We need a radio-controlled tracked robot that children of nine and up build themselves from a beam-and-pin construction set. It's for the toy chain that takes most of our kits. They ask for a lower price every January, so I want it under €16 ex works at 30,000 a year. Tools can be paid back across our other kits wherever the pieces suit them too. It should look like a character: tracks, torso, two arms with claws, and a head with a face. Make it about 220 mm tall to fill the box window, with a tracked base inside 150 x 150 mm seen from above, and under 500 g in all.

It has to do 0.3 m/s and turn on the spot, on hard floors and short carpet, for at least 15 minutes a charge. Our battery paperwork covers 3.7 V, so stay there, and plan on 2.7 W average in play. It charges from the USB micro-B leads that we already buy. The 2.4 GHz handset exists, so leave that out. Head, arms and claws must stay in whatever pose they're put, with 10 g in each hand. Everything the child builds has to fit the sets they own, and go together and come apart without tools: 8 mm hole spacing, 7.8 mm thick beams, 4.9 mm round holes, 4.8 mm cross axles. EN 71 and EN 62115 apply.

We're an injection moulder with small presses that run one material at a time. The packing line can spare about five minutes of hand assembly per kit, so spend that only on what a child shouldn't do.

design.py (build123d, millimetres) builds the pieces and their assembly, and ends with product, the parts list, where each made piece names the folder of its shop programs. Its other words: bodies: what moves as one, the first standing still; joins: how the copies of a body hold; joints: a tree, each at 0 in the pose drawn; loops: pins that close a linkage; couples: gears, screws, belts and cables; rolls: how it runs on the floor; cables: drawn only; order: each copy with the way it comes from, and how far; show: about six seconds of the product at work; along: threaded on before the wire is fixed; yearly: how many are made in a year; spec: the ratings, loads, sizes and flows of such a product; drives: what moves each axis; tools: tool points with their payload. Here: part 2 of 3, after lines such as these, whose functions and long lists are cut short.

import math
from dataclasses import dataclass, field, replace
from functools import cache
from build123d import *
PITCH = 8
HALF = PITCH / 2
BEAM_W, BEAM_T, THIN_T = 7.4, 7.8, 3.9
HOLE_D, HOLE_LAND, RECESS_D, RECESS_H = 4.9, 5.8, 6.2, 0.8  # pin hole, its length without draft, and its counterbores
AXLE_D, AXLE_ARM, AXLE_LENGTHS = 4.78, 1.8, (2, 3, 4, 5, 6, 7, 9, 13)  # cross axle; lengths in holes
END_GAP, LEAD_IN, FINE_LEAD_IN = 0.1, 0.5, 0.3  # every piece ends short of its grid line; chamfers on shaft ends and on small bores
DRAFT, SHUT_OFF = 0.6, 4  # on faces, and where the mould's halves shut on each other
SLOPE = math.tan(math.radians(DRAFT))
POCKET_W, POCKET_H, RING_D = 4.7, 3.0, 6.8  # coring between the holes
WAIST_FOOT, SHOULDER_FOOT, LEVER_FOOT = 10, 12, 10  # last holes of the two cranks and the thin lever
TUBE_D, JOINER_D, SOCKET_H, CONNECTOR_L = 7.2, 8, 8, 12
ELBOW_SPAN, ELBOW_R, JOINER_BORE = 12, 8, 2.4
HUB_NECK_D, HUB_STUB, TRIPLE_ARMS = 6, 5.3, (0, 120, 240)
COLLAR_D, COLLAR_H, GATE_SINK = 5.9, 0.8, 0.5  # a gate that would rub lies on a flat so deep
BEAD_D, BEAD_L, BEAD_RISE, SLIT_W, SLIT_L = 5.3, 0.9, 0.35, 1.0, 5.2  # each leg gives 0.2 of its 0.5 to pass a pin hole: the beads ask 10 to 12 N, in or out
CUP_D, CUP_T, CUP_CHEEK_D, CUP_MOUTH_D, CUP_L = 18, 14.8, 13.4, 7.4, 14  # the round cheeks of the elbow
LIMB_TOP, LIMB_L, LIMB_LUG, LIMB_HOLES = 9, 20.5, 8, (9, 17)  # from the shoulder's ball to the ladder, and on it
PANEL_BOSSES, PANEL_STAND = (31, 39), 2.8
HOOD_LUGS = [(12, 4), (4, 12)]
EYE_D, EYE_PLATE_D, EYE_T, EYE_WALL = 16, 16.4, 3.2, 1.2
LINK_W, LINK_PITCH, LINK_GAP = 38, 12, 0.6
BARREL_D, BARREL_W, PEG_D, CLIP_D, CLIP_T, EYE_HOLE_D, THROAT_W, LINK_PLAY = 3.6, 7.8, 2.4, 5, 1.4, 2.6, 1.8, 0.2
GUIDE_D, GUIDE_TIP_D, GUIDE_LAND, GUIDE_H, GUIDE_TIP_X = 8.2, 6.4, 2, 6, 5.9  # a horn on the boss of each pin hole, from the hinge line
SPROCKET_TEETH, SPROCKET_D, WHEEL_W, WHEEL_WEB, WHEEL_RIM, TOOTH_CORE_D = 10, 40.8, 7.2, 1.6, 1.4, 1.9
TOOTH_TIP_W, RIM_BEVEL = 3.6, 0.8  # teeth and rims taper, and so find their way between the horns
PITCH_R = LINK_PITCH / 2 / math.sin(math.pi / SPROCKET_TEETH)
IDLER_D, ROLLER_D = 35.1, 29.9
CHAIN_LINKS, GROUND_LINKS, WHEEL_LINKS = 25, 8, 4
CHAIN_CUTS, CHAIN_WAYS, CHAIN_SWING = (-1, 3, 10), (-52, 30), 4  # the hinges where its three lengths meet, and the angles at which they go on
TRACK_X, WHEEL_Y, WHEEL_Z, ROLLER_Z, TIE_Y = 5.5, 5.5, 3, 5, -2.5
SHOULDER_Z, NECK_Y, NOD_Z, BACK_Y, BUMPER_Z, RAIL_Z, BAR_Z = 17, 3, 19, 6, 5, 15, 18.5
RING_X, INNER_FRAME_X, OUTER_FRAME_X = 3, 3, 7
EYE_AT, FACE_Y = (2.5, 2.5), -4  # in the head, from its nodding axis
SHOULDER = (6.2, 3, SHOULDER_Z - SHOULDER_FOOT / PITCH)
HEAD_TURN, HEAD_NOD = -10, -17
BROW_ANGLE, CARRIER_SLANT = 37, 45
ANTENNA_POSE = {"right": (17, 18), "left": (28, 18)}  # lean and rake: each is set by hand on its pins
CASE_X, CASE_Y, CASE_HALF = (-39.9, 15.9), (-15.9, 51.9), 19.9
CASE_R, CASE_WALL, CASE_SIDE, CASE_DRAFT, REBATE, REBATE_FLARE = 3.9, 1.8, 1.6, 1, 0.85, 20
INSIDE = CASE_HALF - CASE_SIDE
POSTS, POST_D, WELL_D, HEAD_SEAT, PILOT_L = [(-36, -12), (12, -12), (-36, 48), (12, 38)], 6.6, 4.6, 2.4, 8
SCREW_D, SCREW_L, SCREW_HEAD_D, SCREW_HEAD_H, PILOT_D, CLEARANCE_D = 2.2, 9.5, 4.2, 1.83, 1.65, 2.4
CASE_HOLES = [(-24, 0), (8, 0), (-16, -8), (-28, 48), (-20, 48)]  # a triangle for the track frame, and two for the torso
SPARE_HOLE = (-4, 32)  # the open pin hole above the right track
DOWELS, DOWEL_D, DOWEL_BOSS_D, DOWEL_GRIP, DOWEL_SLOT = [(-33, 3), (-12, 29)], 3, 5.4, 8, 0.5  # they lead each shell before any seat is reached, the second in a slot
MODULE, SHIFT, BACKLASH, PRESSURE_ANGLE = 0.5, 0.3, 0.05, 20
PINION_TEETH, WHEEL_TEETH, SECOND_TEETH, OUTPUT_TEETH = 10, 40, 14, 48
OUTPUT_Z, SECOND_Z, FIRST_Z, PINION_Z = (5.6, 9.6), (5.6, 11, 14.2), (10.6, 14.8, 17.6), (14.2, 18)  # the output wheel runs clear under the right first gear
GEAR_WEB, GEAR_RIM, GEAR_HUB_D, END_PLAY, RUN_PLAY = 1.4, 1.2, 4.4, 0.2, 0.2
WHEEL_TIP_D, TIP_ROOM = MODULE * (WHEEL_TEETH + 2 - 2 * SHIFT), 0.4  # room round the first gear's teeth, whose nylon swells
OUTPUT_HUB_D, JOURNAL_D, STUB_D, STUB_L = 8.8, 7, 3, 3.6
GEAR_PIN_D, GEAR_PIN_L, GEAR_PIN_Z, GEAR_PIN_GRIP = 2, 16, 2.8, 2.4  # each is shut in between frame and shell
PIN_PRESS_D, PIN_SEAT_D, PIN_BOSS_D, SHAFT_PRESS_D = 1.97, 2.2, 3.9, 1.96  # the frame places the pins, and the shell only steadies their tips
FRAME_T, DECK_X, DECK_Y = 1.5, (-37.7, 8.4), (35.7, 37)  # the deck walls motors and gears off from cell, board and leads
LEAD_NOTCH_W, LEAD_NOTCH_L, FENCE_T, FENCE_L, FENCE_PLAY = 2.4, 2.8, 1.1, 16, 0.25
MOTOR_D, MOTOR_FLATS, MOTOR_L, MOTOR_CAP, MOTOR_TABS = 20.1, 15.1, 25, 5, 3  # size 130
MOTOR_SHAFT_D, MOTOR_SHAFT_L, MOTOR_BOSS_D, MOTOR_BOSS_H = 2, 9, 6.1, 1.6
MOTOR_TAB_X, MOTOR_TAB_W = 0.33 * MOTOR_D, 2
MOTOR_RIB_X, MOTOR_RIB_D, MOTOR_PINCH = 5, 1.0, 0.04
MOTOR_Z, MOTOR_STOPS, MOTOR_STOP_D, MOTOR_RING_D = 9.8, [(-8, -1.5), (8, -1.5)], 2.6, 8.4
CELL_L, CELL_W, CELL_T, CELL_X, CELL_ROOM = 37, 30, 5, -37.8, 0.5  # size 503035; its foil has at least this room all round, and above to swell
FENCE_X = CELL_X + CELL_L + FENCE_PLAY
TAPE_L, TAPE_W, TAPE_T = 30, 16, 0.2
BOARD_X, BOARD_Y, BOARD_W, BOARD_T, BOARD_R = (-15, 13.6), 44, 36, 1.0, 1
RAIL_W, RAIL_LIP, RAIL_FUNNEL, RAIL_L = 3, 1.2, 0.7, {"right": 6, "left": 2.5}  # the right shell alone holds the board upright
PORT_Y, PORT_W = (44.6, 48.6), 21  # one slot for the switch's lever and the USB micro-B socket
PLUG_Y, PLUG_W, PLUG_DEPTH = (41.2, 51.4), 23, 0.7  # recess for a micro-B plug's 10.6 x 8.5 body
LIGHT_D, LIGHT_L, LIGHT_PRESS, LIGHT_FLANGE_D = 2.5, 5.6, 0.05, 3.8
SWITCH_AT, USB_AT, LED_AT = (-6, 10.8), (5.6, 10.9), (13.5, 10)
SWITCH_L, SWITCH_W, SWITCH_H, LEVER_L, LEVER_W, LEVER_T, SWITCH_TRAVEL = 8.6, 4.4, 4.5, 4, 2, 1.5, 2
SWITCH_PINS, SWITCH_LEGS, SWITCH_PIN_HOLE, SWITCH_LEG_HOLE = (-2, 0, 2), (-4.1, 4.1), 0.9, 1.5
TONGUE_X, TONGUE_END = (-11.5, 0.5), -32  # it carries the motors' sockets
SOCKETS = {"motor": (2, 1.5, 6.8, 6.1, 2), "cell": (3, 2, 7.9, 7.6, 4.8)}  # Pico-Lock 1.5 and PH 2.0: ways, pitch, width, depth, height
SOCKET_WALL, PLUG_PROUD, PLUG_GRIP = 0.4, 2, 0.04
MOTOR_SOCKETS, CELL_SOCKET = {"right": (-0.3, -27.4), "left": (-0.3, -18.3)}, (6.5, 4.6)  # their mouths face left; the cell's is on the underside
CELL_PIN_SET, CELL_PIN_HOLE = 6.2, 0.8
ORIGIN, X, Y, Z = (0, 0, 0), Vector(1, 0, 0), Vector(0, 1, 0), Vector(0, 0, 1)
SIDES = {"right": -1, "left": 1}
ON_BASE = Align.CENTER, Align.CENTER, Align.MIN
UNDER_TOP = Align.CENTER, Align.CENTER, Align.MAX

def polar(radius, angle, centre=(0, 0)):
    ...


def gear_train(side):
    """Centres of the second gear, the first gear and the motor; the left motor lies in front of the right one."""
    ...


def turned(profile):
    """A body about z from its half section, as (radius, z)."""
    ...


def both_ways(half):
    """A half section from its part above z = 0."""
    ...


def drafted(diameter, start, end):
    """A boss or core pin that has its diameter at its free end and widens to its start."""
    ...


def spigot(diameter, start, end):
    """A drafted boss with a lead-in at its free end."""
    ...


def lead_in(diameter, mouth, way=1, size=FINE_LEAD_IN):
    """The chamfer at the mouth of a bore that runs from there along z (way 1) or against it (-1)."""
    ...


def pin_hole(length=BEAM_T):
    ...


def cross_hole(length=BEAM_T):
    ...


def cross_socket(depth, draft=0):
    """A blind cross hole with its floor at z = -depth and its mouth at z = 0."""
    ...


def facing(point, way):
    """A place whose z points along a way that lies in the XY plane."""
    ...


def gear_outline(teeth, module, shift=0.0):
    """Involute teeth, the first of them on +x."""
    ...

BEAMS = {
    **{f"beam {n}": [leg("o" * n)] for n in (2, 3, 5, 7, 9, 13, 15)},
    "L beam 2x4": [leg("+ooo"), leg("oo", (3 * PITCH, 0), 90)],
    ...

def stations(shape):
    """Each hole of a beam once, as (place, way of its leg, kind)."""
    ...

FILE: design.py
def wheel_blank(diameter, rim_inside, hub_length, bevel, crown):
    """Hub, web with four pin holes, and a rim that tapers over the height of its bevel to the width of its crown."""
    r, half, rim, web = diameter / 2, hub_length / 2, WHEEL_W / 2, WHEEL_WEB / 2
    hub_side = [(0, half), (BEAM_W / 2, half), (BEAM_W / 2 + SLOPE * half, web)]
    rim_side = [(rim_inside, web), (rim_inside + 2 * SLOPE * rim, rim), (r - bevel, rim), (r - SLOPE * crown, crown / 2), (r, 0)]
    with BuildPart() as blank:
        add(turned(both_ways(hub_side + rim_side)))
        with PolarLocations(PITCH, 4):
            Cylinder(HOLE_D / 2, WHEEL_W, mode=Mode.SUBTRACT)
    return blank.part


def smooth_wheel(diameter, hub_length):
    return wheel_blank(diameter, diameter / 2 - WHEEL_RIM - RIM_BEVEL / 2, hub_length, RIM_BEVEL, WHEEL_W - 2 * RIM_BEVEL)


def make_sprocket():
    seat = BARREL_D / 2 + LINK_PLAY / 2 + END_GAP / 2
    with BuildPart() as part:
        add(wheel_blank(SPROCKET_D, PITCH_R - seat - WHEEL_RIM, 2 * (PITCH - END_GAP), SPROCKET_D / 2 - PITCH_R + BARREL_D / 2, TOOTH_TIP_W))
        with BuildSketch():
            with PolarLocations(PITCH_R, SPROCKET_TEETH):
                Circle(seat)
                Polygon((-0.7 * seat, -0.7 * seat), (seat, -2.3 * seat), (seat, 2.3 * seat), (-0.7 * seat, 0.7 * seat), align=None)
        extrude(amount=WHEEL_W / 2, both=True, taper=-DRAFT, mode=Mode.SUBTRACT)
        with BuildSketch(Plane.XY.offset(WHEEL_WEB / 2), Plane.XY.offset(-WHEEL_W / 2)):
            with PolarLocations(SPROCKET_D / 2 - WHEEL_RIM - TOOTH_CORE_D / 2 + LINK_PLAY, SPROCKET_TEETH, 180 / SPROCKET_TEETH):
                SlotCenterToCenter(TOOTH_CORE_D, TOOTH_CORE_D, rotation=90)
        extrude(amount=(WHEEL_W - WHEEL_WEB) / 2, mode=Mode.SUBTRACT)
        add(cross_hole(2 * PITCH), mode=Mode.SUBTRACT)
    return part.part


def make_idler():
    with BuildPart() as part:
        add(smooth_wheel(IDLER_D, 2 * (PITCH - END_GAP)))
        add(cross_hole(2 * PITCH), mode=Mode.SUBTRACT)
    return part.part


def make_roller():
    with BuildPart() as part:
        add(smooth_wheel(ROLLER_D, BEAM_T))
        add(pin_hole(), mode=Mode.SUBTRACT)
    return part.part


# ---------------------------------------------------------------- power module


def case_outline(inset):
    with BuildSketch() as outline:
        with Locations((sum(CASE_X) / 2, sum(CASE_Y) / 2)):
            RectangleRounded(CASE_X[1] - CASE_X[0] - 2 * inset, CASE_Y[1] - CASE_Y[0] - 2 * inset, CASE_R - inset)
    return outline.sketch


def plug_recess():
    with BuildPart() as recess:
        with BuildSketch():
            with Locations((CASE_X[1] - PLUG_DEPTH, sum(PLUG_Y) / 2)):
                Rectangle(2 * CASE_WALL, PLUG_Y[1] - PLUG_Y[0], align=(Align.MIN, Align.CENTER))
        extrude(amount=PLUG_W / 2, taper=CASE_DRAFT)
        with BuildSketch(Plane.YZ):  # the core shuts on the cavity along its sides
            with Locations((sum(PLUG_Y) / 2, 0)):
                Trapezoid(PLUG_Y[1] - PLUG_Y[0], PLUG_W / 2, 90 - SHUT_OFF, align=(Align.CENTER, Align.MIN))
        extrude(amount=2 * CASE_X[1], mode=Mode.INTERSECT)
    return recess.part


def case_holes(side):
    return CASE_HOLES + [SPARE_HOLE] * (side < 0)


def shell(side):
    """Half of the case, open toward z = 0 and lying at +z."""
    second, first, motor = gear_train(side)
    other_motor = gear_train(-side)[2]
    floor, rail = (HEAD_SEAT, RAIL_L["left"]) if side > 0 else (PILOT_L, RAIL_L["right"])
    ring = MOTOR_L - MOTOR_Z + END_GAP / 2
    with BuildPart() as part:
        extrude(case_outline(0), CASE_HALF, taper=CASE_DRAFT)
        chamfer(part.faces().sort_by(Axis.Z)[-1].edges(), LEAD_IN)
        extrude(case_outline(CASE_WALL), INSIDE, taper=CASE_DRAFT, mode=Mode.SUBTRACT)
        with BuildPart(mode=Mode.SUBTRACT):  # flared rebate for the gear frame
            extrude(case_outline(CASE_WALL - REBATE - FINE_LEAD_IN), FRAME_T / 2 + END_GAP / 2, taper=REBATE_FLARE)
            with Locations((0, DECK_Y[1] + END_GAP, 0)):
                Box(4 * CELL_L, CELL_L, 2 * FRAME_T, align=(Align.CENTER, Align.MIN, Align.CENTER), mode=Mode.SUBTRACT)
        with BuildSketch(Plane.XY.offset(CELL_W / 2 + CELL_ROOM)):  # the cell's bay reaches into the front wall
            with Locations((CELL_X + CELL_L / 2, DECK_Y[1] + TAPE_T + CELL_T / 2)):
                Rectangle(CELL_L + 2 * CELL_ROOM, CELL_T + 2 * CELL_ROOM)
        extrude(amount=CELL_W / 2 + CELL_ROOM, dir=-Z, taper=-CASE_DRAFT, mode=Mode.SUBTRACT)
        with Locations(POSTS):
            add(drafted(POST_D, INSIDE, 0))
            add(drafted(WELL_D, CASE_HALF, floor), mode=Mode.SUBTRACT)
            add(drafted(CLEARANCE_D if side > 0 else PILOT_D, 0, floor), mode=Mode.SUBTRACT)
        with Locations(case_holes(side)):  # pin holes of the brick system
            add(drafted(RING_D + 2 * END_GAP, INSIDE, CASE_HALF - BEAM_T + RECESS_H))
            add(Pos(0, 0, CASE_HALF - BEAM_T / 2) * split(pin_hole(), Plane.XY.offset(RECESS_H - BEAM_T / 2), mode=Mode.PRIVATE), mode=Mode.SUBTRACT)
            add(drafted(BEAD_D + LEAD_IN, 0, CASE_HALF - BEAM_T + RECESS_H), mode=Mode.SUBTRACT)  # room for the pin's beads
        with Locations((0, 0, INSIDE - PITCH)):  # bearing of the output gear, and room for its hub
            Cylinder(OUTPUT_HUB_D / 2 + RUN_PLAY, PITCH, align=ON_BASE, mode=Mode.SUBTRACT)
            Cylinder(JOURNAL_D / 2 + RUN_PLAY / 2, 2 * PITCH, align=ON_BASE, mode=Mode.SUBTRACT)
        add(lead_in(JOURNAL_D + RUN_PLAY, INSIDE), mode=Mode.SUBTRACT)
        mouth, bore = INSIDE - DOWEL_GRIP, DOWEL_D + END_GAP / 2
        with Locations(DOWELS):
            add(drafted(DOWEL_BOSS_D, INSIDE, mouth))
        with Locations(DOWELS[0]):
            add(drafted(bore, mouth, INSIDE), mode=Mode.SUBTRACT)
            add(lead_in(bore + 2 * SLOPE * DOWEL_GRIP, mouth, size=LEAD_IN), mode=Mode.SUBTRACT)
        for depth, wider, flare in ((DOWEL_GRIP, 0, DRAFT), (FINE_LEAD_IN, 2 * SLOPE * (DOWEL_GRIP - FINE_LEAD_IN), 45)):
            with BuildSketch(Plane((*DOWELS[1], mouth + depth), x_dir=Vector(DOWELS[1]) - Vector(DOWELS[0]), z_dir=Z)):
                SlotCenterToCenter(DOWEL_SLOT, bore + wider)
            extrude(amount=depth, dir=-Z, taper=-flare, mode=Mode.SUBTRACT)
        with BuildPart():  # the boss of the second gear's pin is relieved where the first gear's teeth run past it
            add(Pos(second) * drafted(PIN_BOSS_D, INSIDE, SECOND_Z[-1] + END_PLAY))
            add(Pos(first) * drafted(WHEEL_TIP_D + 2 * TIP_ROOM, 0, INSIDE), mode=Mode.SUBTRACT)
        add(Pos(first) * drafted(PIN_BOSS_D, INSIDE, FIRST_Z[-1] + END_PLAY))
        for centre, gear in ((first, FIRST_Z), (second, SECOND_Z)):  # seats of the gear pins
            with Locations(centre):
                Cylinder(PIN_SEAT_D / 2, GEAR_PIN_Z + GEAR_PIN_L + END_GAP, align=ON_BASE, mode=Mode.SUBTRACT)
                add(lead_in(PIN_SEAT_D, gear[-1] + END_PLAY), mode=Mode.SUBTRACT)
        with Locations(motor):  # stops for the motor's face, and room for the tip of its shaft
            Cylinder(MOTOR_SHAFT_D, MOTOR_Z + MOTOR_SHAFT_L + END_PLAY, align=ON_BASE, mode=Mode.SUBTRACT)
            with Locations(MOTOR_STOPS):
                add(drafted(MOTOR_STOP_D, INSIDE, MOTOR_Z + END_GAP / 2))
        with Locations((*other_motor, ring)):  # ring for the other motor's rear bearing
            Cylinder(MOTOR_RING_D / 2, INSIDE - ring, align=ON_BASE)
            Cylinder(MOTOR_BOSS_D / 2 + END_GAP / 2, INSIDE - ring, align=ON_BASE, mode=Mode.SUBTRACT)
            add(lead_in(MOTOR_BOSS_D + END_GAP, 0, size=LEAD_IN), mode=Mode.SUBTRACT)
        with BuildPart():  # rails for the board's edges, with flared mouths
            with BuildSketch(Plane.XY.offset(INSIDE)):
                with Locations([(x, BOARD_Y + BOARD_T / 2) for x in BOARD_X]):
                    Rectangle(RAIL_W, BOARD_T + 2 * RAIL_LIP + 2 * END_GAP)
            extrude(amount=rail, dir=-Z, taper=DRAFT)
            for depth, flare in ((rail, DRAFT), (RAIL_FUNNEL, 45)):
                with BuildSketch(Plane.XY.offset(INSIDE - rail + depth)):
                    with Locations((sum(BOARD_X) / 2, BOARD_Y + BOARD_T / 2)):
                        Rectangle(BOARD_X[1] - BOARD_X[0] + 2 * END_GAP, BOARD_T + END_GAP / 2)
                extrude(amount=depth, dir=-Z, taper=-flare, mode=Mode.SUBTRACT)
        with BuildSketch():
            with Locations((CASE_X[1] - CASE_WALL / 2, sum(PORT_Y) / 2)):
                Rectangle(2 * CASE_WALL + 1, PORT_Y[1] - PORT_Y[0])
        extrude(amount=PORT_W / 2, taper=CASE_DRAFT, mode=Mode.SUBTRACT)
        add(plug_recess(), mode=Mode.SUBTRACT)
        if side > 0:
            with Locations(facing((LED_AT[1], CASE_Y[1], LED_AT[0]), Y)):
                Cylinder(LIGHT_D / 2, 2 * CASE_WALL + 1, mode=Mode.SUBTRACT)
    return part.part


def make_left_shell():
    return shell(1)


def make_right_shell():
    with BuildPart() as part:
        add(mirror(shell(-1), Plane.XY, mode=Mode.PRIVATE))
    return part.part


def motor_outline(diameter, flats):
    with BuildSketch() as outline:
        Circle(diameter / 2)
        Rectangle(diameter + 1, flats, mode=Mode.INTERSECT)
    return outline.sketch


def make_gear_frame():
    """The plate between the shells: it lines them up, carries motors and gear pins, and on its deck the cell."""
    with BuildPart() as part:
        with BuildSketch():
            add(case_outline(CASE_WALL - REBATE + END_GAP / 2))
            with Locations((0, DECK_Y[1])):
                Rectangle(4 * CELL_L, CELL_L, align=(Align.CENTER, Align.MIN), mode=Mode.SUBTRACT)
            with Locations(POSTS):
                RectangleRounded(POST_D + LEAD_IN, POST_D + LEAD_IN, POST_D / 2 - FINE_LEAD_IN, mode=Mode.SUBTRACT)
            with Locations([gear_train(side)[2] for side in SIDES.values()]):
                add(motor_outline(MOTOR_D + RUN_PLAY, MOTOR_FLATS + RUN_PLAY), mode=Mode.SUBTRACT)
                with GridLocations(2 * MOTOR_RIB_X, MOTOR_FLATS - MOTOR_PINCH + MOTOR_RIB_D, 2, 2):  # crush ribs keep the pinion in mesh
                    Circle(MOTOR_RIB_D / 2)
        extrude(amount=FRAME_T / 2, both=True)
        with BuildSketch():
            with Locations((sum(DECK_X) / 2, sum(DECK_Y) / 2)):
                Rectangle(DECK_X[1] - DECK_X[0], DECK_Y[1] - DECK_Y[0])
        extrude(amount=INSIDE - END_GAP, both=True, taper=DRAFT)
        with BuildSketch():  # a fence between the cell and its socket, which places the cell by its taped protection board
            with Locations((FENCE_X, DECK_Y[1] - LEAD_IN)):
                Rectangle(FENCE_T, LEAD_IN + TAPE_T + CELL_T, align=(Align.MIN, Align.MIN))
        extrude(amount=FENCE_L / 2, both=True, taper=DRAFT)
        for side in SIDES.values():
            second, first, motor = gear_train(side)
            with Locations((motor[0], sum(DECK_Y) / 2, -side * (INSIDE - END_GAP))):  # the motor's leads go straight up through this notch
                Box(LEAD_NOTCH_W, DECK_Y[1] - DECK_Y[0], 2 * LEAD_NOTCH_L, mode=Mode.SUBTRACT)
            with Locations(DOWELS):
                add(spigot(DOWEL_D, 0, side * (INSIDE - LEAD_IN)))
            add(drafted(PIN_BOSS_D, 0, side * (OUTPUT_Z[0] - END_PLAY)))
            add(spigot(STUB_D, 0, side * (OUTPUT_Z[0] + STUB_L)))
            for centre, gear in ((first, FIRST_Z), (second, SECOND_Z)):
                with Locations(centre):
                    add(drafted(PIN_BOSS_D, 0, side * (gear[0] - END_PLAY)))
                land, mouth, r = GEAR_PIN_Z + GEAR_PIN_GRIP, gear[0], PIN_PRESS_D / 2  # the pins grip at the foot of their holes
                bore = [(0, GEAR_PIN_Z), (r, GEAR_PIN_Z), (r, land), (r + SLOPE * (mouth - land), mouth), (0, mouth)]
                add(Pos(centre) * turned([(radius, side * z) for radius, z in bore]), mode=Mode.SUBTRACT)
                add(Pos(centre) * lead_in(GEAR_PIN_D + END_GAP / 2, side * (mouth - END_PLAY), -side), mode=Mode.SUBTRACT)
    return part.part


def dish(teeth, top, depth, hub_d):
    """The ring that is cored out of a gear's face."""
    rim = MODULE * (teeth / 2 - 1.25 - SHIFT) - GEAR_RIM
    return turned([(hub_d / 2, top), (rim, top), (rim, top - depth), (hub_d / 2, top - depth)])


def stepped_gear(pinion_teeth, heights):
    start, step, end = heights
    with BuildPart() as part:
        extrude(Plane.XY.offset(start) * gear_outline(pinion_teeth, MODULE, SHIFT), step - start)
        extrude(Plane.XY.offset(step) * gear_outline(WHEEL_TEETH, MODULE, -SHIFT), end - step)
        add(dish(WHEEL_TEETH, end, end - step - GEAR_WEB, GEAR_HUB_D), mode=Mode.SUBTRACT)
        Cylinder(GEAR_PIN_D / 2 + RUN_PLAY / 4, end, align=ON_BASE, mode=Mode.SUBTRACT)
        add(lead_in(GEAR_PIN_D + RUN_PLAY / 2, start), mode=Mode.SUBTRACT)
    return part.part


def make_first_gear():
    return stepped_gear(PINION_TEETH, FIRST_Z)


def make_second_gear():
    return stepped_gear(SECOND_TEETH, SECOND_Z)


def make_output_gear():
    start, end = OUTPUT_Z
    with BuildPart() as part:
        extrude(Plane.XY.offset(start) * gear_outline(OUTPUT_TEETH, MODULE, -SHIFT), end - start)
        add(dish(OUTPUT_TEETH, start, GEAR_WEB + start - end, JOURNAL_D), mode=Mode.SUBTRACT)
        add(drafted(OUTPUT_HUB_D - RUN_PLAY, end, INSIDE - END_PLAY))
        add(spigot(JOURNAL_D, end, CASE_HALF))
        add(drafted(STUB_D + RUN_PLAY, start, start + STUB_L + LEAD_IN), mode=Mode.SUBTRACT)
        with Locations((0, 0, CASE_HALF)):
            add(cross_socket(SOCKET_H, DRAFT), mode=Mode.SUBTRACT)
    return part.part


def make_pinion():
    with BuildPart() as part:
        extrude(Plane.XY.offset(PINION_Z[0]) * gear_outline(PINION_TEETH, MODULE, SHIFT), PINION_Z[1] - PINION_Z[0])
        Cylinder(SHAFT_PRESS_D / 2, PINION_Z[1], align=ON_BASE, mode=Mode.SUBTRACT)
        add(lead_in(SHAFT_PRESS_D, PINION_Z[0]), mode=Mode.SUBTRACT)
    return part.part


def make_light_pipe():
    with BuildPart() as part:
        Cylinder((LIGHT_D + LIGHT_PRESS) / 2, LIGHT_L, align=UNDER_TOP)
        chamfer(part.edges().filter_by(GeomType.CIRCLE), LEAD_IN / 2)
        with Locations((0, 0, -CASE_WALL - END_GAP / 2)):  # the flange keeps it in; the lamps under it keep it from dropping
            Cylinder(LIGHT_FLANGE_D / 2, COLLAR_H, align=UNDER_TOP)
    return part.part


def contacts(kind, middle=0):
    """Where the contacts of a socket lie across it."""
    ways, pitch, *_ = SOCKETS[kind]
    return [middle + pitch * (k - (ways - 1) / 2) for k in range(ways)]


def board_corners():
    """The board's outline, anticlockwise."""
    x, (front, back), (right, left) = BOARD_W / 2, BOARD_X, TONGUE_X
    return [(x, back), (-x, back), (-x, front), (right, front), (right, TONGUE_END), (left, TONGUE_END), (left, front), (x, front)]


def make_board():
    with BuildPart() as part:
        with BuildSketch() as outline:
            Polygon(*board_corners(), align=None)
            fillet(outline.vertices(), BOARD_R)
            for places, hole in ((SWITCH_PINS, SWITCH_PIN_HOLE), (SWITCH_LEGS, SWITCH_LEG_HOLE)):
                with Locations([(SWITCH_AT[0] + x, SWITCH_AT[1]) for x in places]):
                    Circle(hole / 2, mode=Mode.SUBTRACT)
            with Locations([(CELL_SOCKET[0] - CELL_PIN_SET, y) for y in contacts("cell", CELL_SOCKET[1])]):
                Circle(CELL_PIN_HOLE / 2, mode=Mode.SUBTRACT)
        extrude(amount=BOARD_T)
    return part.part


# ---------------------------------------------------------------- bought parts


def make_motor():
    with BuildPart() as part:
        extrude(motor_outline(MOTOR_D, MOTOR_FLATS), MOTOR_CAP - MOTOR_L)
        fillet(part.faces().sort_by(Axis.Z)[-1].edges(), 0.9)
        extrude(Plane.XY.offset(MOTOR_CAP - MOTOR_L) * motor_outline(MOTOR_D - 1, MOTOR_FLATS - 1), -MOTOR_CAP)
        Cylinder(MOTOR_BOSS_D / 2, MOTOR_BOSS_H, align=ON_BASE)
        Cylinder(MOTOR_SHAFT_D / 2 + 0.02, 2 * MOTOR_BOSS_H + 2, mode=Mode.SUBTRACT)
        with Locations((0, 0, -MOTOR_L)):
            Cylinder(MOTOR_BOSS_D / 2, MOTOR_TABS / 2, align=UNDER_TOP)
            with GridLocations(2 * MOTOR_TAB_X, 0, 2, 1):
                Box(0.4, MOTOR_TAB_W, MOTOR_TABS, align=UNDER_TOP)
    return part.part


def make_motor_shaft():
    with BuildPart() as part:
        with Locations((0, 0, MOTOR_SHAFT_L)):
            Cylinder(MOTOR_SHAFT_D / 2, MOTOR_SHAFT_L + MOTOR_BOSS_H + 0.9, align=UNDER_TOP)
        chamfer(part.edges().group_by(Axis.Z)[-1], 0.2)
    return part.part


def make_gear_pin():
    with BuildPart() as part:
        Cylinder(GEAR_PIN_D / 2, GEAR_PIN_L, align=ON_BASE)
        chamfer(part.edges().filter_by(GeomType.CIRCLE), 0.2)
    return part.part


def make_screw():
    r, head = SCREW_D / 2, SCREW_HEAD_D / 2
    shank = [(0, -SCREW_L), (0.2, -SCREW_L), (r, 0.8 * SCREW_D - SCREW_L), (r, 0)]
    with BuildPart() as part:
        add(turned([*shank, (head, 0), (head, 1.05), (1.4, SCREW_HEAD_H), (0, SCREW_HEAD_H)]))
        with BuildSketch(Plane.XY.offset(SCREW_HEAD_H)):
            Rectangle(SCREW_D, 0.5)
            Rectangle(0.5, SCREW_D)
        extrude(amount=-1, mode=Mode.SUBTRACT)
    return part.part


def make_cell():
    with BuildPart() as part:
        Box(CELL_L, CELL_W, CELL_T, align=(Align.MIN, Align.CENTER, Align.MIN))
        fillet(part.edges().filter_by(Axis.X), 0.3 * CELL_T)
    return part.part


def make_cell_tape():
    with BuildPart() as part:
        Box(TAPE_L, TAPE_W, TAPE_T, align=ON_BASE)
    return part.part


def plug(kind, grip=PLUG_GRIP):
    """A crimp housing where it sits in its socket, with the groove that keys it."""
    _, _, width, depth, height = SOCKETS[kind]
    with BuildPart() as part:
        with Locations((PLUG_PROUD, 0, height / 2)):
            Box(2 * depth / 3 + PLUG_PROUD, width - 2 * SOCKET_WALL + grip, height - 2 * SOCKET_WALL, align=(Align.MAX, Align.CENTER, Align.CENTER))
        with Locations((0, 0, height - SOCKET_WALL)):
            Box(2 * depth, 2 * SOCKET_WALL, SOCKET_WALL, mode=Mode.SUBTRACT)
    return part.part


def socket(kind):
    """A side-entry header that stands on z = 0, with its mouth at x = 0."""
    _, _, width, depth, height = SOCKETS[kind]
    with BuildPart() as part:
        Box(depth, width, height, align=(Align.MAX, Align.CENTER, Align.MIN))
        add(plug(kind, 0), mode=Mode.SUBTRACT)
    return part.part


def make_motor_plug():
    return plug("motor")


def make_motor_socket():
    return socket("motor")


def make_cell_plug():
    return plug("cell")


def make_cell_socket():
    with BuildPart() as part:
        add(socket("cell"))
        with Locations([(-CELL_PIN_SET, y, 0) for y in contacts("cell")]):
            Box(0.5, 0.5, 3.4, align=UNDER_TOP)
    return part.part


def make_switch():
    with BuildPart() as part:
        with Locations(Location((0, 0, SWITCH_W / 2), (90, 0, 0))):
            Box(SWITCH_L - 0.4, SWITCH_W - 0.4, SWITCH_H)
            with Locations((0, 0, 0.4)):
                Box(SWITCH_L, SWITCH_W, SWITCH_H - 0.8)
            with Locations((0, 0, SWITCH_H / 2)):
                Box(LEVER_W + SWITCH_TRAVEL + 0.2, LEVER_T + 0.2, 2, mode=Mode.SUBTRACT)
        with Locations([(x, 0, -1.2) for x in SWITCH_PINS]):
            Box(0.6, 0.4, 4)
        with Locations([(x, 0, -1) for x in SWITCH_LEGS]):
            Box(0.3, 1.1, 4)
    return part.part


def make_switch_lever():
    with BuildPart() as part:
        with Locations(Location((-SWITCH_TRAVEL / 2, 0, SWITCH_W / 2), (90, 0, 0))):
            with Locations((0, 0, SWITCH_H / 2 - 0.95)):
                Box(LEVER_W, LEVER_T, LEVER_L + 0.95, align=ON_BASE)
    return part.part


# ---------------------------------------------------------------- how the pieces hold each other

COLOURS = {
    "Lime": "#94cc38 plastic",
    "Black": "#1c1e22 plastic",
    "Dark": "#55504f plastic",
    "Grey": "#b4b6b8 plastic",
    "Blue": "#1f7fd0 plastic",
    "Red": "#d0202a plastic",
    "Tan": "#e8d9a8 plastic",
    "Teal": "#1d6b5c plastic",
    "White": "#f0f0ea plastic",
    "Clear": "clear",
}
MATERIALS = {
    "acetal (POM)": (
        "pin", "long pin", "axle pin", "nod pin", "hub pin", *[f"axle {n}" for n in AXLE_LENGTHS],
        "limb", "track link", "waist gear", "pinion", "second gear",
    ),
    "PA6": ("first gear", "output gear"),  # unlike plastics run on each other
    "PC": ("dome", "stud", "light pipe"),
    "TPE": ("friction pad",),
}


def material(shape):
    return next((plastic for plastic, shapes in MATERIALS.items() if shape in shapes), "ABS")


def on_z(kind, start, end, x=0, y=0):
    return kind, (x, y, start), (x, y, end)


# A point in each pin hole (o) and cross hole (+)
HOLES = {
    **{
        shape: [("o" if kind == "o" else "+", tuple(place)) for place, _, kind in stations(shape)]
        for shape in BEAMS
    },
    **dict.fromkeys(("bush", "half bush", "wrist disc", "waist gear", "sprocket", "idler", "end hub", "brow tooth", "ball"), [("+", ORIGIN)]),
    **dict.fromkeys(("round beam", "spool", "lamp hub", "through hub", "roller"), [("o", ORIGIN)]),
    **dict.fromkeys(("right fairing", "left fairing"), [("+", (HALF, 0, 0))]),
    "elbow": [("+", (HALF - 1, 0, 0)), ("+", (ELBOW_SPAN, ELBOW_SPAN - HALF + 1, 0))],
    **dict.fromkeys(("pin connector", "triple connector"), [("o", ORIGIN), ("+", (PITCH, 0, 0))]),
    "axle connector": [("+", ORIGIN), ("+", (PITCH, 0, 0))],
    "hub pin": [("o", (0, 0, HALF))],
    "pin joiner": [("o", (0, 0, z)) for z in (-HALF, HALF)],
    "axle joiner 2": [("+", (0, 0, z)) for z in (-HALF, HALF)],
    "axle joiner 3": [("+", (0, 0, z)) for z in (-PITCH, PITCH)],
    "elbow socket": [("+", (CUP_L - HALF, 0, 0))],
    "limb": [("+", (HALF, 0, 0)), *[("+", (x, 0, LIMB_LUG)) for x in LIMB_HOLES]],
    "arm panel": [("+", (x, 0, 0)) for x in PANEL_BOSSES],
    "eye hood": [("+", (x, y, 0)) for x, y in HOOD_LUGS],
    "eye plate": [("+", (0, 0, EYE_T / 2))],
    "output gear": [("+", (0, 0, CASE_HALF - HALF))],
    **{f"{name} shell": [("o", (x, y, side * (CASE_HALF - HALF))) for x, y in CASE_HOLES] for name, side in SIDES.items()},
}

# Both ends of each pin, stud and cross axle
SHAFTS = {
    **{f"axle {n}": [on_z("axle", -n * HALF, n * HALF)] for n in AXLE_LENGTHS},
    **dict.fromkeys(("stud", "eye"), [on_z("axle", -HALF - END_GAP, 0)]),
    "dome": [on_z("stud", -PITCH, 0)],
    "pin": [on_z("pin", -PITCH, PITCH)],
    "long pin": [on_z("pin", -PITCH, 2 * PITCH)],
    "axle pin": [on_z("pin", -PITCH, 0), on_z("axle", 0, PITCH)],
    "nod pin": [on_z("pin", -PITCH, 0), on_z("axle", 0, HALF)],
    "hub pin": [on_z("pin", -PITCH, 0)],
    "eye plate": [on_z("stud", -PITCH, 0, HALF, y) for y in (-HALF, HALF)],
    **dict.fromkeys(("end hub", "lamp hub"), [("axle", (HALF, 0, 0), (HALF + HUB_STUB, 0, 0))]),
    "through hub": [("axle", (way * HALF, 0, 0), (way * (HALF + HUB_STUB), 0, 0)) for way in (-1, 1)],
    "ball socket": [("axle", (LIMB_TOP, 0, 0), (LIMB_TOP + HUB_STUB, 0, 0))],
    "limb": [("axle", (LIMB_L, 0, 0), (LIMB_L + 1.5 * PITCH, 0, 0))],
}

PLACES, SHAPES, BODIES, COPIES, JOINS = {}, {}, {}, [], []

def grips():
    """Axles grip in cross holes; pins snap into their end holes, and their ribs grip in the others."""
    def placed(place, point):
        return tuple((place * Pos(point)).position)

    holes = [(copy, body, kind, placed(place, point)) for copy, shape, body, place in COPIES for kind, point in HOLES.get(shape, ())]
    for shaft, shape, body, place in COPIES:
        for kind, *ends in SHAFTS.get(shape, ()):
            start, end = (placed(place, point) for point in ends)
            for copy, other_body, hole, point in holes:
                near, far = sorted((math.dist(start, point), math.dist(end, point)))
                if other_body == body and (hole == "+") == (kind == "axle") and near + far - math.dist(start, end) < END_GAP / 10:
                    yield [shaft, copy, "snap" if kind == "pin" and near < PITCH - 1 else "press"]


@dataclass
class Bench:
    """Puts pieces on the grid, and notes the body that each moves with and its step in the order of assembly."""

    body: str = "frame"
    frame: Location = field(default_factory=Location)
    side: int = 1  # -1 mirrors x
    way: Vector = field(default_factory=lambda: X)  # where the pieces come from
    steps: list = field(default_factory=list)

    def coming(self, way):
        return replace(self, way=way)

    def sides(self, way=X):
        return [replace(self, side=side, way=way) for side in SIDES.values()]

    def aside(self, **changes):
        """A bench for a group that is built first and fitted as one."""
        return replace(self, steps=[], **changes)

    def mirrored(self, vector):
        x, y, z = vector
        return Vector(self.side * x, y, z)

    def step(self, copies, travel):
        way = (Rot(self.frame.orientation) * Pos(self.mirrored(self.way))).position
        self.steps.append({"put": copies, "from": list(way), "travel": travel})

    def note(self, piece, place):
        colour, _, rest = piece.partition(" ")
        SHAPES[piece] = rest if colour in COLOURS else piece.lower()
        PLACES.setdefault(piece, []).append(self.frame * place)
        copy = f"{piece}-{len(PLACES[piece])}"
        BODIES.setdefault(self.body, []).append(copy)
        COPIES.append((copy, SHAPES[piece], self.body, self.frame * place))
        return copy

    def put(self, piece, *places, x=None, y=None, z=None, travel=3.5 * PITCH):
        """Copies at places on the grid; x, y and z are the ways of the piece's own axes, and z is the way it comes from if none is given."""
        if y is not None:
            along, axis = self.mirrored(x), self.mirrored(x).cross(self.mirrored(y))
        else:
            axis = self.mirrored(self.way if z is None else z)
            along = self.mirrored(x) if x is not None else Y if abs(axis.Z) > 0.9 else Z
        copies = [self.note(piece, Plane(self.mirrored(at) * PITCH, along, axis).location) for at in places]
        self.step(copies, travel)
        return copies[0]

    def set(self, piece, place, travel=3.5 * PITCH):
        """A copy at a place in millimetres."""
        copy = self.note(piece, place)
        self.step([copy], travel)
        return copy

    def fit(self, name, group, travel=3.5 * PITCH):
        self.steps.append({"group": name, "steps": group.steps})
        self.step([f"@{name}"], travel)


def side_name(bench):
    return "left" if bench.side > 0 else "right"


# ---------------------------------------------------------------- building the power module

MODULE_FRAME = Plane((0, WHEEL_Y * PITCH, WHEEL_Z * PITCH), Y, X).location
SEAT_ANGLE = math.degrees(math.asin((GROUND_LINKS * LINK_PITCH / 2 - WHEEL_Y * PITCH) / PITCH_R))  # first seat behind the lowest point
BOARD_PLACE = Plane((0, BOARD_Y, 0), Z, Y).location
SWITCH_PLACE = BOARD_PLACE * Location((*SWITCH_AT, BOARD_T), (0, 0, 180))
SOCKET_PLACES = [("Motor", BOARD_PLACE * Pos(*at, BOARD_T)) for at in MOTOR_SOCKETS.values()] + [("Cell", BOARD_PLACE * Location(CELL_SOCKET, (180, 0, 0)))]
TRAINS = {}


def meshing(driven, angle, teeth, driver, driver_teeth):
    """The turn of a gear whose teeth lie in the gaps of the one it drives."""
    line = math.degrees(math.atan2(driver[1] - driven[1], driver[0] - driven[0]))
    return line + 180 + ((line - angle) * teeth + 180) / driver_teeth


def train_places(side):
    """The places of one side's gears, gear pins and motor."""
    second, first, motor = gear_train(side)

    def at(centre, angle=0, height=0):
        return Plane((*centre, side * height), polar(1, angle), Z * side).location

    output_angle = SEAT_ANGLE - 90
    second_angle = meshing((0, 0), output_angle, OUTPUT_TEETH, second, SECOND_TEETH)
    first_angle = meshing(second, second_angle, WHEEL_TEETH, first, PINION_TEETH)
    pinion_angle = meshing(first, first_angle, WHEEL_TEETH, motor, PINION_TEETH)
    return {
        "output": at((0, 0), output_angle),
        "second": at(second, second_angle),
        "first": at(first, first_angle),
        "pinion": at(motor, pinion_angle),
        "motor": at(motor, height=MOTOR_Z),
        "pins": [at(centre, height=GEAR_PIN_Z) for centre in (first, second)],
    }


def fit_motor(module, name):
    """What is pressed into the frame on one side, and so stays when it is turned over."""
    bench, places = module.coming(Z * SIDES[name]), train_places(SIDES[name])
    JOINS.extend([bench.set("Gear pin", place), "Black gear frame-1", "press"] for place in places["pins"])
    unit = bench.aside()
    rotor = replace(unit, body=f"{name} rotor")
    can, shaft = unit.note("Motor", places["motor"]), rotor.note("Motor shaft", places["motor"])
    unit.step([can, shaft], MOTOR_L)
    pinion = rotor.set("White pinion", places["pinion"])
    JOINS.append([shaft, pinion, "press"])
    bench.fit(f"{name} motor", unit, 2 * MOTOR_L)
    TRAINS[name] = {"motor": [can, shaft], "pinion": pinion}


def fit_gears(module, name):
    """The loose gears of one side, laid on from above just before its shell."""
    bench, places = module.coming(Z * SIDES[name]), train_places(SIDES[name])
    for gear, body in (("output", "drive"), ("second", "second gear"), ("first", "first gear")):
        TRAINS[name][gear] = replace(bench, body=f"{name} {body}").set(f"White {gear} gear", places[gear])


def build_module(robot):
    module = robot.aside(frame=MODULE_FRAME, way=Z)
    plate = module.set("Black gear frame", Location())
    tape = module.coming(Y).set("Cell tape", Plane((CELL_X + CELL_L / 2, DECK_Y[1], 0), X, Y).location)
    cell = module.coming(Y).set("Cell", Plane((CELL_X, DECK_Y[1] + TAPE_T, 0), X, Y).location)
    JOINS.extend([[tape, plate, "glue"], [cell, tape, "glue"]])
    for name in SIDES:
        fit_motor(module, name)
    fit_gears(module, "right")
    module.coming(-Z).set("Grey right shell", Location())
    fit_gears(module, "left")  # from here on the module lies on its right shell
    electrics = module.aside(way=Y)
    board = electrics.set("Board", BOARD_PLACE)
    switch = electrics.note("Switch", SWITCH_PLACE)
    electrics.step([switch, replace(electrics, body="switch lever").note("Switch lever", SWITCH_PLACE)], PITCH)
    sockets = [electrics.coming(-Y if kind == "Cell" else Y).set(f"{kind} socket", place, PITCH) for kind, place in SOCKET_PLACES]
    JOINS.extend([part, board, "solder"] for part in (switch, *sockets))
    module.fit("board", electrics, BOARD_W + PITCH)
    JOINS.extend([module.set(f"{kind} plug", place), copy, "press"] for (kind, place), copy in zip(SOCKET_PLACES, sockets))
    cover = module.aside()
    lid = cover.set("Grey left shell", Location())
    pipe = cover.note("Clear light pipe", facing((LED_AT[1], CASE_Y[1] - LEAD_IN / 2, LED_AT[0]), Y))
    cover.steps.append({"put": [pipe], "path": [list(-Z * (CASE_WALL + 1)), list(-X * CASE_HALF)]})
    JOINS.append([pipe, lid, "press"])
    module.fit("cover", cover)
    module.step([module.note("Screw", Pos(x, y, HEAD_SEAT)) for x, y in POSTS], CASE_HALF + SCREW_L)
    robot.coming(Z).fit("power module", module)


# ---------------------------------------------------------------- building the torso


def build_bumper(chest):
    z = BUMPER_Z
    bumper = chest.aside(way=X)
    bumper.put("Black bumper L", (0, 0, z), x=-Y, y=-Z)
    bumper.put("Black long pin", (0.5, -1, z), (0.5, -2, z), (0.5, -4, z - 2), z=-X)
    bumper.put("Black axle 5", (0, -4, z), travel=6 * PITCH)
    for side in bumper.sides():
        side.put("Lime L beam 2x4", (1, -3, z), x=Y, y=-Z)
        side.put("Black bumper beam", (1, -4, z), x=-Z, y=Y)
        side.put("Lime bush", (2, -4, z))
        side.put("Black pin", (1.5, 0, z - 1))
    return bumper


def build_waist(chest):
    waist = chest.aside(way=-Y)
    waist.put("Black T block", (0, -1, 7), x=-Z, y=X)
    waist.put("Blue axle pin", (0, -1.5, 7))
    waist.put("Dark waist gear", (0, -2, 7))
    waist.coming(X).put("Black axle 2", (0, -1, 6))
    for side in waist.sides():
        side.put("Black elbow", (0.5, -1, 6), x=X, y=-Y)
        side.coming(-Y).put("Black axle 2", (2, -2.5, 6))
        side.coming(-Y).put("Black axle joiner 2", (2, -3.5, 6))
    return waist


def build_yoke(chest):
    """The block between the shoulders that carries the neck."""
    z = SHOULDER_Z
    yoke = chest.aside(way=X)
    yoke.put("Dark yoke block", (0, 1, z), x=Y)
    yoke.put("Black axle 5", (0, 1, z), travel=6 * PITCH)
    yoke.put("Black axle 3", (0, 2, z))
    for side in yoke.sides():
        side.put("Black cross block 2", (1, 0, z), x=Y, z=Z)
        side.put("Black L beam 2x4", (1, 2, z), x=Y, y=-Z)
        side.put("Black pin", (1.5, NECK_Y, z))
        side.put("Black L beam 2x4", (2, 4, z), x=-Y, y=-Z)
    yoke.coming(-Z).put("Blue axle pin", (-1, 0, z - 0.5), (1, 0, z - 0.5))
    yoke.coming(-Z).put("Lime chest block", (-1, 0, z - 1), x=X, z=Y)
    return yoke


def build_chest(robot):
    chest = robot.aside(way=X)
    right, left = chest.sides()
    right.put("Lime waist crank", (1, 0, 11), x=-Z, y=-Y)
    chest.put("Black long pin", (-0.5, 0, 8), (-0.5, 0, 11))
    chest.put("Lime beam 5", (0, 0, 6), x=Z)
    chest.put("Lime beam 5", (0, 0, 11), x=Z)
    left.put("Lime waist crank", (1, 0, 11), x=-Z, y=-Y)
    chest.put("Black long pin", *[(0.5, 0, z) for z in (12, 13, 14)], z=-X)

    collar = chest.aside()
    collar.put("Dark cross block 3", (0, -1, 16), x=-Z, z=Y)
    collar.coming(Y).put("Black pin", (0, -0.5, 16))
    collar.put("Black axle 5", (0, -1, 14), travel=6 * PITCH)
    collar.coming(-X).put("Lime beam 2", (-1, 0, 14), x=-Y)
    right.fit("collar", collar, 6 * PITCH)
    left.put("Lime beam 2", (1, 0, 14), x=-Y)

    chest.put("Black axle 5", (0, 0, RAIL_Z), travel=6 * PITCH)
    for side in right, left:
        side.put("Lime beam 5", (1, 0, 12), x=Y)  # it runs back to the ribs
        side.put("Lime round beam", (1, 0, 13))
        side.put("Lime cross block 2", (1, -1, RAIL_Z), x=Y, z=Z)
        side.put("Black cross block 2", (2, -2, RAIL_Z - 1), x=Y, z=Z)
        strip = side.aside(way=-X)
        strip.put("Lime beam 13", (2, 0, 3), x=Z)
        strip.put("Blue axle pin", (1.5, 0, 6))
        strip.put("Lime cross block 2", (1, 0, 7), x=-Z, z=Y)
        side.fit(f"{side_name(side)} chest strip", strip)
        side.put("Black long pin", (2.5, 0, 10), z=-X)
        if side is right:
            chest.fit("bumper", build_bumper(chest), 7 * PITCH)
        side.put("Black pin", (1.5, -WAIST_FOOT / PITCH, 8))
        side.put("Grey spool", (2, -WAIST_FOOT / PITCH, 8))
    chest.coming(-Y).put("Black pin", (-1, -0.5, 7), (1, -0.5, 7))
    chest.coming(-Y).fit("waist", build_waist(chest))
    chest.coming(Y).fit("yoke", build_yoke(chest))
    return chest


def build_carrier(bar):
    """The bent beam that leans forward behind the neck, with a short lime beam on each side of its head."""
    foot = Vector(0, BACK_Y + 2, BAR_Z - 2)
    slant = Vector(0, *polar(1, 90 + CARRIER_SLANT))
    head = foot + Z * 4 * slant.Z
    carrier = bar.aside(way=X)
    carrier.put("Black carrier", foot, x=Z, y=Y)
    carrier.put("Black axle 3", foot, head)
    carrier.put("Black long pin", head - slant + X / 2, z=-X)
    for side in carrier.sides():
        side.put("Lime beam 2", head + X, x=-slant)
        side.put("Black cross block 2", foot + X + Z, x=-Z, z=Y)
    return carrier


def build_outrigger(back):
    """The lime beam behind the neck, and the two halves of the cross bar, each with a lever that is pinned to the beam's end."""
    y, z = BACK_Y + 1, BAR_Z - 1
    bar = back.aside(way=Y)
    bar.put("Lime beam 9", (-4, BACK_Y, z), x=X)
    bar.put("Black pin", *[(x, y - 0.5, z) for x in (-4, -3, -2, 2, 3, 4)])
    bar.put("Black long pin", (-1, y - 0.5, z), (1, y - 0.5, z))
    for side in bar.sides():
        side.coming(Y).put("Black pin connector", (1, y, z), x=-Z)
        side.coming(Y).put("Black cross block 2", (2, y, z), x=Z)
        side.coming(Y).put("Lime cross block 3", (3, y, z), x=X)
        side.coming(-Z).put("Lime end hub", (5, y, z - 1), x=Z, z=X)
        side.put("Black axle 2", (5, y, z - 1))
        side.put("Black axle 5", (4, y, BAR_Z), travel=6 * PITCH)
        side.put("Black axle joiner 2", (3.5, y, BAR_Z), travel=5 * PITCH)
        side.put("Black half bush", (4.75, y, BAR_Z))
        side.put("Black thin beam 3", (5.75, y, BAR_Z), x=-Z)
        side.put("Black half bush", (6.25, y, BAR_Z))
    bar.fit("carrier", build_carrier(bar))
    return bar


def build_back(robot):
    """The back wall and the ribs that run forward from it"""
    y = BACK_Y
    back = robot.aside(way=X)
    back.put("Lime beam 7", (0, y, 10), x=Z)
    back.put("Black long pin", (0.5, y, 10), (0.5, y, 16), z=-X)
    for side in back.sides():
        side.put("Lime beam 7", (1, y, 10), x=Z)
        side.put("Black pin", (1.5, y, 12), (1.5, y, 14))
        side.put("Dark L beam 3x5", (2, y, 12), x=-Y, y=-Z)
        rib = side.aside(way=-X)
        rib.put("Dark L beam 3x5", (2, y + 1, 14), x=-Y, y=Z)
        rib.put("Blue axle pin", (1.5, y + 1, 14))
        rib.put("Black axle connector", (1, y + 1, 14), x=Z)
        side.fit(f"{side_name(side)} rib", rib)
        side.coming(Z).put("Black axle 2", (1, y + 1, 15.75))
        side.coming(Z).put("Black half bush", (1, y + 1, 15.75))
    back.coming(Z).fit("outrigger", build_outrigger(back))
    return back


def build_rail(robot):
    """The tube rail round the chest, which sweeps up at each end to a red dome."""
    z = RAIL_Z
    rail = robot.aside(way=X)
    rail.put("Black axle joiner 3", (0, -2, z))
    for side in rail.sides():
        side.put("Black through hub", (2, -2, z), x=X, z=Z)
        side.put("Black elbow", (2.5, -2, z), x=X, y=Y)
        side.coming(Y).put("Black axle 2", (4, -0.5, z))
        side.coming(Y).put("Black elbow", (4, -0.5, z), x=Y, y=Z)
        side.coming(Z).put("Black lamp hub", (4, 1, z + 2), x=-Z, z=X)
        side.put("Red dome", (4 + BEAM_T / 2 / PITCH, 1, z + 2))
    return rail


def build_torso(robot):
    x, z = RING_X, SHOULDER_Z
    right, left = robot.sides()

    def rear_ring(side):
        side.put("Black pin", (x - 0.5, 2, 9), (x - 0.5, 3, 9))
        side.put("Lime double bent beam", (x, 5, z), x=-Z, y=-Y)

    rear_ring(right)
    robot.put("Black pin", (0.5 - x, 5, 12), (0.5 - x, 5, 14))
    robot.fit("back", build_back(robot), 14 * PITCH)
    left.put("Black pin", (x - 0.5, 5, 12), (x - 0.5, 5, 14))
    rear_ring(left)
    robot.coming(-Y).fit("chest", build_chest(robot), 7 * PITCH)
    for side in right, left:
        side.put("Black pin", (x - 0.5, 2, z), (x - 0.5, 0, 14))
        side.put("Lime double bent beam", (x, 0, 9), x=Z, y=Y)
        side.put("Blue axle pin", (x - 0.5, 2, 10))
        side.put("Blue long pin", (x - 0.5, 3, 12), z=-X)
        side.put("Black L beam 3x3", (x, 4, 12), x=-Y, y=-Z)
    robot.put("Black axle 7", (0, 0, 9), travel=8 * PITCH)
    robot.put("Black axle 9", (0, 5, z), travel=10 * PITCH)
    for side in right, left:
        side.put("Blue axle pin", (x + 0.5, 5, z - 1))
        side.put("Blue pin", (x + 0.5, 5, z - 2))
        flank = side.aside(way=-X)
        flank.put("Black L beam 3x3", (x + 1, 5, z - 1), x=-Z, y=Y)
        flank.put("Black pin", (x + 0.5, BACK_Y, z - 3))
        flank.put("Lime beam 5", (x, BACK_Y, z - 3), x=-Z)
        side.fit(f"{side_name(side)} flank", flank)
        side.put("Black axle 4", (x - 0.5, 4, z), travel=5 * PITCH)
        side.put("Black shoulder crank", (x + 1, 5, z), x=-Y, y=-Z)
        side.put("Blue long pin", (x + 1.5, NECK_Y, z), z=-X)
        side.put("Grey spool", (x + 2, NECK_Y, z))
        side.put("Black axle 3", (x + 2, *SHOULDER[1:]))
        side.put("Lime ball", SHOULDER)
    robot.coming(Z).put("Black pin", (-2, -2, RAIL_Z - 0.5), (2, -2, RAIL_Z - 0.5))
    robot.coming(Z).fit("rail", build_rail(robot))


# ---------------------------------------------------------------- building the tracks


def track_line(lift):
    """The line of the hinges as (y, z), from the middle of the floor run: round the sprocket, over the roller, and the same at the front."""
    axle, top = (WHEEL_Y * PITCH, WHEEL_Z * PITCH), (0, ROLLER_Z * PITCH + lift)
    over_roller = (ROLLER_D + BARREL_D) / 2
    away = math.degrees(math.atan2(top[1] - axle[1], -axle[0]) - math.acos((PITCH_R - over_roller) / math.dist(axle, top)))
    first, steps = -90 - SEAT_ANGLE, 90
    wheel = [polar(PITCH_R, first + (away - first) * k / steps, axle) for k in range(steps + 1)]
    roller = [polar(over_roller, away + (90 - away) * k / steps, top) for k in range(steps + 1)]
    half = [(0, wheel[0][1]), *wheel, *roller]
    return half + [(-y, z) for y, z in half[-2:0:-1]]


def walk(line, start):
    """Hinges along that line, a pitch apart, from the first seat of the sprocket all the way round."""
    points = [start]
    k = min(range(len(line)), key=lambda k: math.dist(line[k], start))
    while len(points) <= CHAIN_LINKS:
        near, far = line[k % len(line)], line[(k + 1) % len(line)]
        if math.dist(far, points[-1]) < LINK_PITCH:
            k += 1
            continue
        way, off = complex(*far) - complex(*near), complex(*points[-1]) - complex(*near)
        along = off / way * abs(way)
        reach = (along.real + math.sqrt(LINK_PITCH**2 - along.imag**2)) / abs(way)
        points.append((near[0] + reach * way.real, near[1] + reach * way.imag))
    return points


@cache
def hinges(turn=0):
    """The hinges of one chain when the sprocket has turned so far forward. What slack there is rises over the roller."""
    start = polar(PITCH_R, SEAT_ANGLE - 90 + turn, (WHEEL_Y * PITCH, WHEEL_Z * PITCH))
    low, high = -LINK_PITCH / 4, LINK_PITCH / 4
    while high - low > 1e-6:
        lift = (low + high) / 2
        *points, end = walk(track_line(lift), start)
        low, high = (lift, high) if math.dist(points[-1], start) < math.dist(points[-1], end) else (low, lift)
    return points


def link_tilts(turn=0):
    """The slope of each link, from its barrel to its clips."""
    points = hinges(turn)
    return [math.degrees(math.atan2(z1 - z0, y1 - y0)) for (y0, z0), (y1, z1) in zip(points, points[-1:] + points)]


def build_inner_frame(side):
    """The girder beside the power module, pinned to it at the corners of a triangle."""
    x, z = INNER_FRAME_X, WHEEL_Z
    side.put("Black pin", (x - 0.5, WHEEL_Y + 1, z))
    side.put("Black long pin", (x - 0.5, WHEEL_Y - 3, z), (x - 0.5, WHEEL_Y - 2, z - 1))
    side.put("Grey round beam", (x, WHEEL_Y - 2, z - 1))
    side.put("Lime beam 15", (x, -WHEEL_Y - 1, z), x=Y)
    side.put("Black pin", (x + 0.5, 1 - WHEEL_Y, z), (x + 0.5, WHEEL_Y - 2, z))
    side.put("Lime beam 5", (x + 1, 1 - WHEEL_Y, z), x=Y)
    side.put("Black L beam 2x4", (x + 1, WHEEL_Y - 5, z), x=Y, y=-Z)
    side.put("Black long pin", (x + 1.5, -1.5, z), (x + 1.5, 1.5, z), z=-X)


def build_base(robot):
    """Both girders, an axle that ties them together in front, and one through the chest for the rollers"""
    for side in robot.sides():
        build_inner_frame(side)
    robot.put("Black axle 13", (0, TIE_Y, WHEEL_Z), (0, 0, ROLLER_Z), travel=14 * PITCH)
    for side in robot.sides():
        side.put("Black axle joiner 2", (TRACK_X, TIE_Y, WHEEL_Z), (INNER_FRAME_X + 0.5, 0, ROLLER_Z), travel=5 * PITCH)
        side.put("Black half bush", (TRACK_X - 0.75, 0, ROLLER_Z))
        replace(side, body=f"{side_name(side)} roller").put("Black roller", (TRACK_X, 0, ROLLER_Z))
        side.put("Black half bush", (TRACK_X + 0.75, 0, ROLLER_Z))


def build_track_frame(side):
    name, inner, outer, z = side_name(side), INNER_FRAME_X, OUTER_FRAME_X, WHEEL_Z
    seat = Vector(0, *polar(1, SEAT_ANGLE - 90))
    drive, idler = (replace(side, body=f"{name} {part}") for part in ("drive", "idler"))
    side.put("Grey pin joiner", (TRACK_X, -1.5, z), (TRACK_X, 1.5, z), x=Y)
    drive.put("Black axle 6", (TRACK_X - 1, WHEEL_Y, z), x=seat, travel=7 * PITCH)
    drive.put("Grey bush", (inner + 1, WHEEL_Y, z), x=seat)
    TRAINS[name]["sprocket"] = drive.put("Grey sprocket", (TRACK_X, WHEEL_Y, z), x=seat)
    wheel = idler.aside()
    wheel.put("Black axle 5", (TRACK_X - 0.5, -WHEEL_Y, z))
    wheel.coming(-X).put("Red bush", (inner + 1, -WHEEL_Y, z))
    wheel.put("Grey idler", (TRACK_X, -WHEEL_Y, z))
    side.fit(f"{name} idler", wheel)
    side.put("Black pin", (outer - 0.5, -1.5, z))
    side.put("Grey beam 13", (outer, -WHEEL_Y - 1, z), x=Y)
    side.put("Black long pin", (outer + 0.5, 1.5, z), z=-X)
    side.put("Black pin", (outer + 0.5, -3.5, z), (outer + 0.5, -2.5, z))

    trim = side.aside(way=-Y)
    trim.put("Grey corner block", (outer + 1, 1.5, z + 1), x=Y, y=-Z)
    trim.put("Black axle 3", (outer + 1, 0.5, z + 1))
    trim.put("Grey axle connector", (outer + 1, -1.5, z + 1), x=Y, z=Z)
    trim.coming(-Z).put("Black axle 3", (outer + 1, -1.5, z))
    trim.coming(-Z).put("Lime cross block 3", (outer + 1, -3.5, z), x=Y, z=X)
    trim.coming(-Z).put("Lime bush", (outer + 1, -1.5, z - 1))
    trim.coming(-X).put("Black pin", (outer + 0.5, 2.5, z + 1))
    trim.coming(-X).put("Grey pin connector", (outer, 2.5, z + 1), x=-Y)
    trim.put("Black axle 3", (outer, 0.5, z + 1))
    trim.put("Lime bush", (outer, 0.5, z + 1))
    trim.put(f"Lime {name} fairing", (outer, 0, z + 1), x=-Y, z=X)
    side.fit(f"{name} trim", trim)


def link_name(name, k):
    return f"{name} link {k % CHAIN_LINKS + 1}"


def build_chain(side):
    """The chain is built on the bench in three lengths, each link's clips pressed onto the pegs of the one before.

    Two lengths are laid on the sprocket. The third is hooked over the idler and swung home, which clicks both its ends shut.
    """
    points, tilts, links = hinges(), link_tilts(), []
    swing = {"at": [0, -WHEEL_Y * PITCH, WHEEL_Z * PITCH - GUIDE_H], "axis": list(X), "angle": CHAIN_SWING}
    ways = {
        "lower": {"from": [0, *polar(1, CHAIN_WAYS[0])], "travel": SPROCKET_D},
        "upper": {"path": [[0, *polar(GUIDE_H, CHAIN_WAYS[1])], [0, 2 * SPROCKET_D, 0]]},
        "front": {"turn": swing, "from": [0, *polar(-1, 2 * CHAIN_SWING)], "travel": 3 * SPROCKET_D},
    }
    for (length, way), first, last in zip(ways.items(), CHAIN_CUTS, (*CHAIN_CUTS[1:], CHAIN_CUTS[0] + len(points))):
        name, steps = f"{side_name(side)} {length} chain", []
        for k in range(first, last):
            place = Location((side.side * TRACK_X * PITCH, *points[k]), (tilts[k], 0, 0)) * Pos(0, LINK_PITCH / 2, 0)
            links.append(Bench(link_name(side_name(side), k), place, way=Z, steps=steps).set("Black track link", Location(), PITCH))
        side.steps.extend([{"group": name, "steps": steps}, {"put": [f"@{name}"], **way}])
    JOINS.extend([link, links[k - 1], "snap"] for k, link in enumerate(links))


# ---------------------------------------------------------------- building the head

NECK_FRAME = Location(Vector(0, NECK_Y, NOD_Z) * PITCH, (0, 0, HEAD_TURN))
HEAD_FRAME = NECK_FRAME * Rot(HEAD_NOD, 0, 0)
FRICTION = {}  # for each joint that is set by hand, the two pieces that rub
THUMBS = {}


def build_skull(head):
    """Four layers of beams behind the face, pinned through"""
    front, rear = head.coming(-Y), head.coming(Y)
    front.put("Black neck block", (-1, 0, 2), x=X)
    front.put("Black long pin", (-1, -0.5, 2), (1, -0.5, 2))
    front.put("Black beam 3", (-1, -1, 2), x=X)
    for side in head.sides(-Y):
        side.put("Black L beam 2x4", (1, -2, 1), x=Z, y=X)
        side.put("Black long pin", (1, -2.5, 3), (1, -2.5, 4), z=Y)
    rear.put("Black beam 7", (-3, -1, 3), x=X)
    rear.put("Lime beam 5", (-2, -1, 4), x=X)
    rear.put("Black long pin", *[(x, -0.5, 4) for x in (-2, 0, 2)], z=-Y)
    front.put("Dark beam 3", (0, -2, 2), x=Z)
    front.put("Lime beam 5", (-2, -3, 4), x=X)
    front.put("Black beam 9", (-4, -3, 3), x=X)


def build_face(head):
    y, front = FACE_Y, head.coming(-Y)
    front.put("Tan axle 3", (-1, y + 1, 1), (1, y + 1, 1))
    front.put("Black beam 3", (-1, y + 1, 1), x=X)
    front.put("Blue long pin", (0, y + 0.5, 3), z=Y)
    front.put("Lime triple connector", (0, y, 3), x=-Z)
    for side in head.sides(-Y):
        brow = Vector(math.cos(math.radians(BROW_ANGLE)), 0, math.sin(math.radians(BROW_ANGLE)))
        side.put("Blue axle pin", (2, y + 0.5, 4), x=brow)
        side.put("Lime brow tooth", (2, y, 4), x=brow)
        seat = y + 1 - BEAM_T / 2 / PITCH
        side.put("Grey eye plate", (EYE_AT[0], seat, EYE_AT[1]), x=Z)
        side.put("Teal eye", (EYE_AT[0], seat - EYE_T / PITCH, EYE_AT[1]))
        cheek = side.aside(way=X)
        cheek.put("Black axle connector", (1, y, 1), x=X, z=Y)
        cheek.put("Black axle 2", (2.5, y, 1))
        cheek.put("Black elbow", (4, y, 2.5), x=-Z, y=-X)
        cheek.coming(Z).put("Black end hub", (4, y, 3), x=-Z, z=Y)
        cheek.coming(Y).put("Black axle 3", (4, y + 1, 3))
        side.fit(f"{side_name(side)} cheek", cheek)
        rear = side.coming(Y)
        rear.put("Lime eye hood", (EYE_AT[0], y + 2, EYE_AT[1]), **({"x": X, "y": Z} if side.side > 0 else {"x": Z, "y": X}))
        rear.put("Black axle 2", (3, y + 2.5, 4))
        rear.put("Lime cross block 2", (4, y + 3, 4), x=-X, z=Z)
        side.coming(Z).put("Red dome", (4, y + 3, 4 + BEAM_T / 2 / PITCH))


def build_antenna(side):
    """The blade's wide edge faces forward, so each side takes the other hand's fairing."""
    name, root = side_name(side), Vector(2, 0, 3)
    lean, rake = ANTENNA_POSE[name]
    up = Z.rotate(Axis.Y, lean)
    out, (rise, back) = Y.cross(up), polar(1, rake)
    foot, stalk = root + out * 2, up * rise + Y * back
    side.coming(Y).put("Black pin", root - Y / 2)
    antenna = side.aside(way=out)
    antenna.put("Lime pin connector", root, x=out, z=Y)
    antenna.put("Blue axle pin", foot - out / 2, x=up, z=-out)
    antenna.put("Black pin connector", foot, x=stalk)
    antenna.coming(stalk).put("Black axle 2", foot + stalk * 1.5, x=out)
    antenna.coming(stalk).put(f"Lime {'right' if name == 'left' else 'left'} fairing", foot + stalk * 1.5, x=stalk, z=out)
    side.coming(Y).fit(f"{name} antenna", antenna)
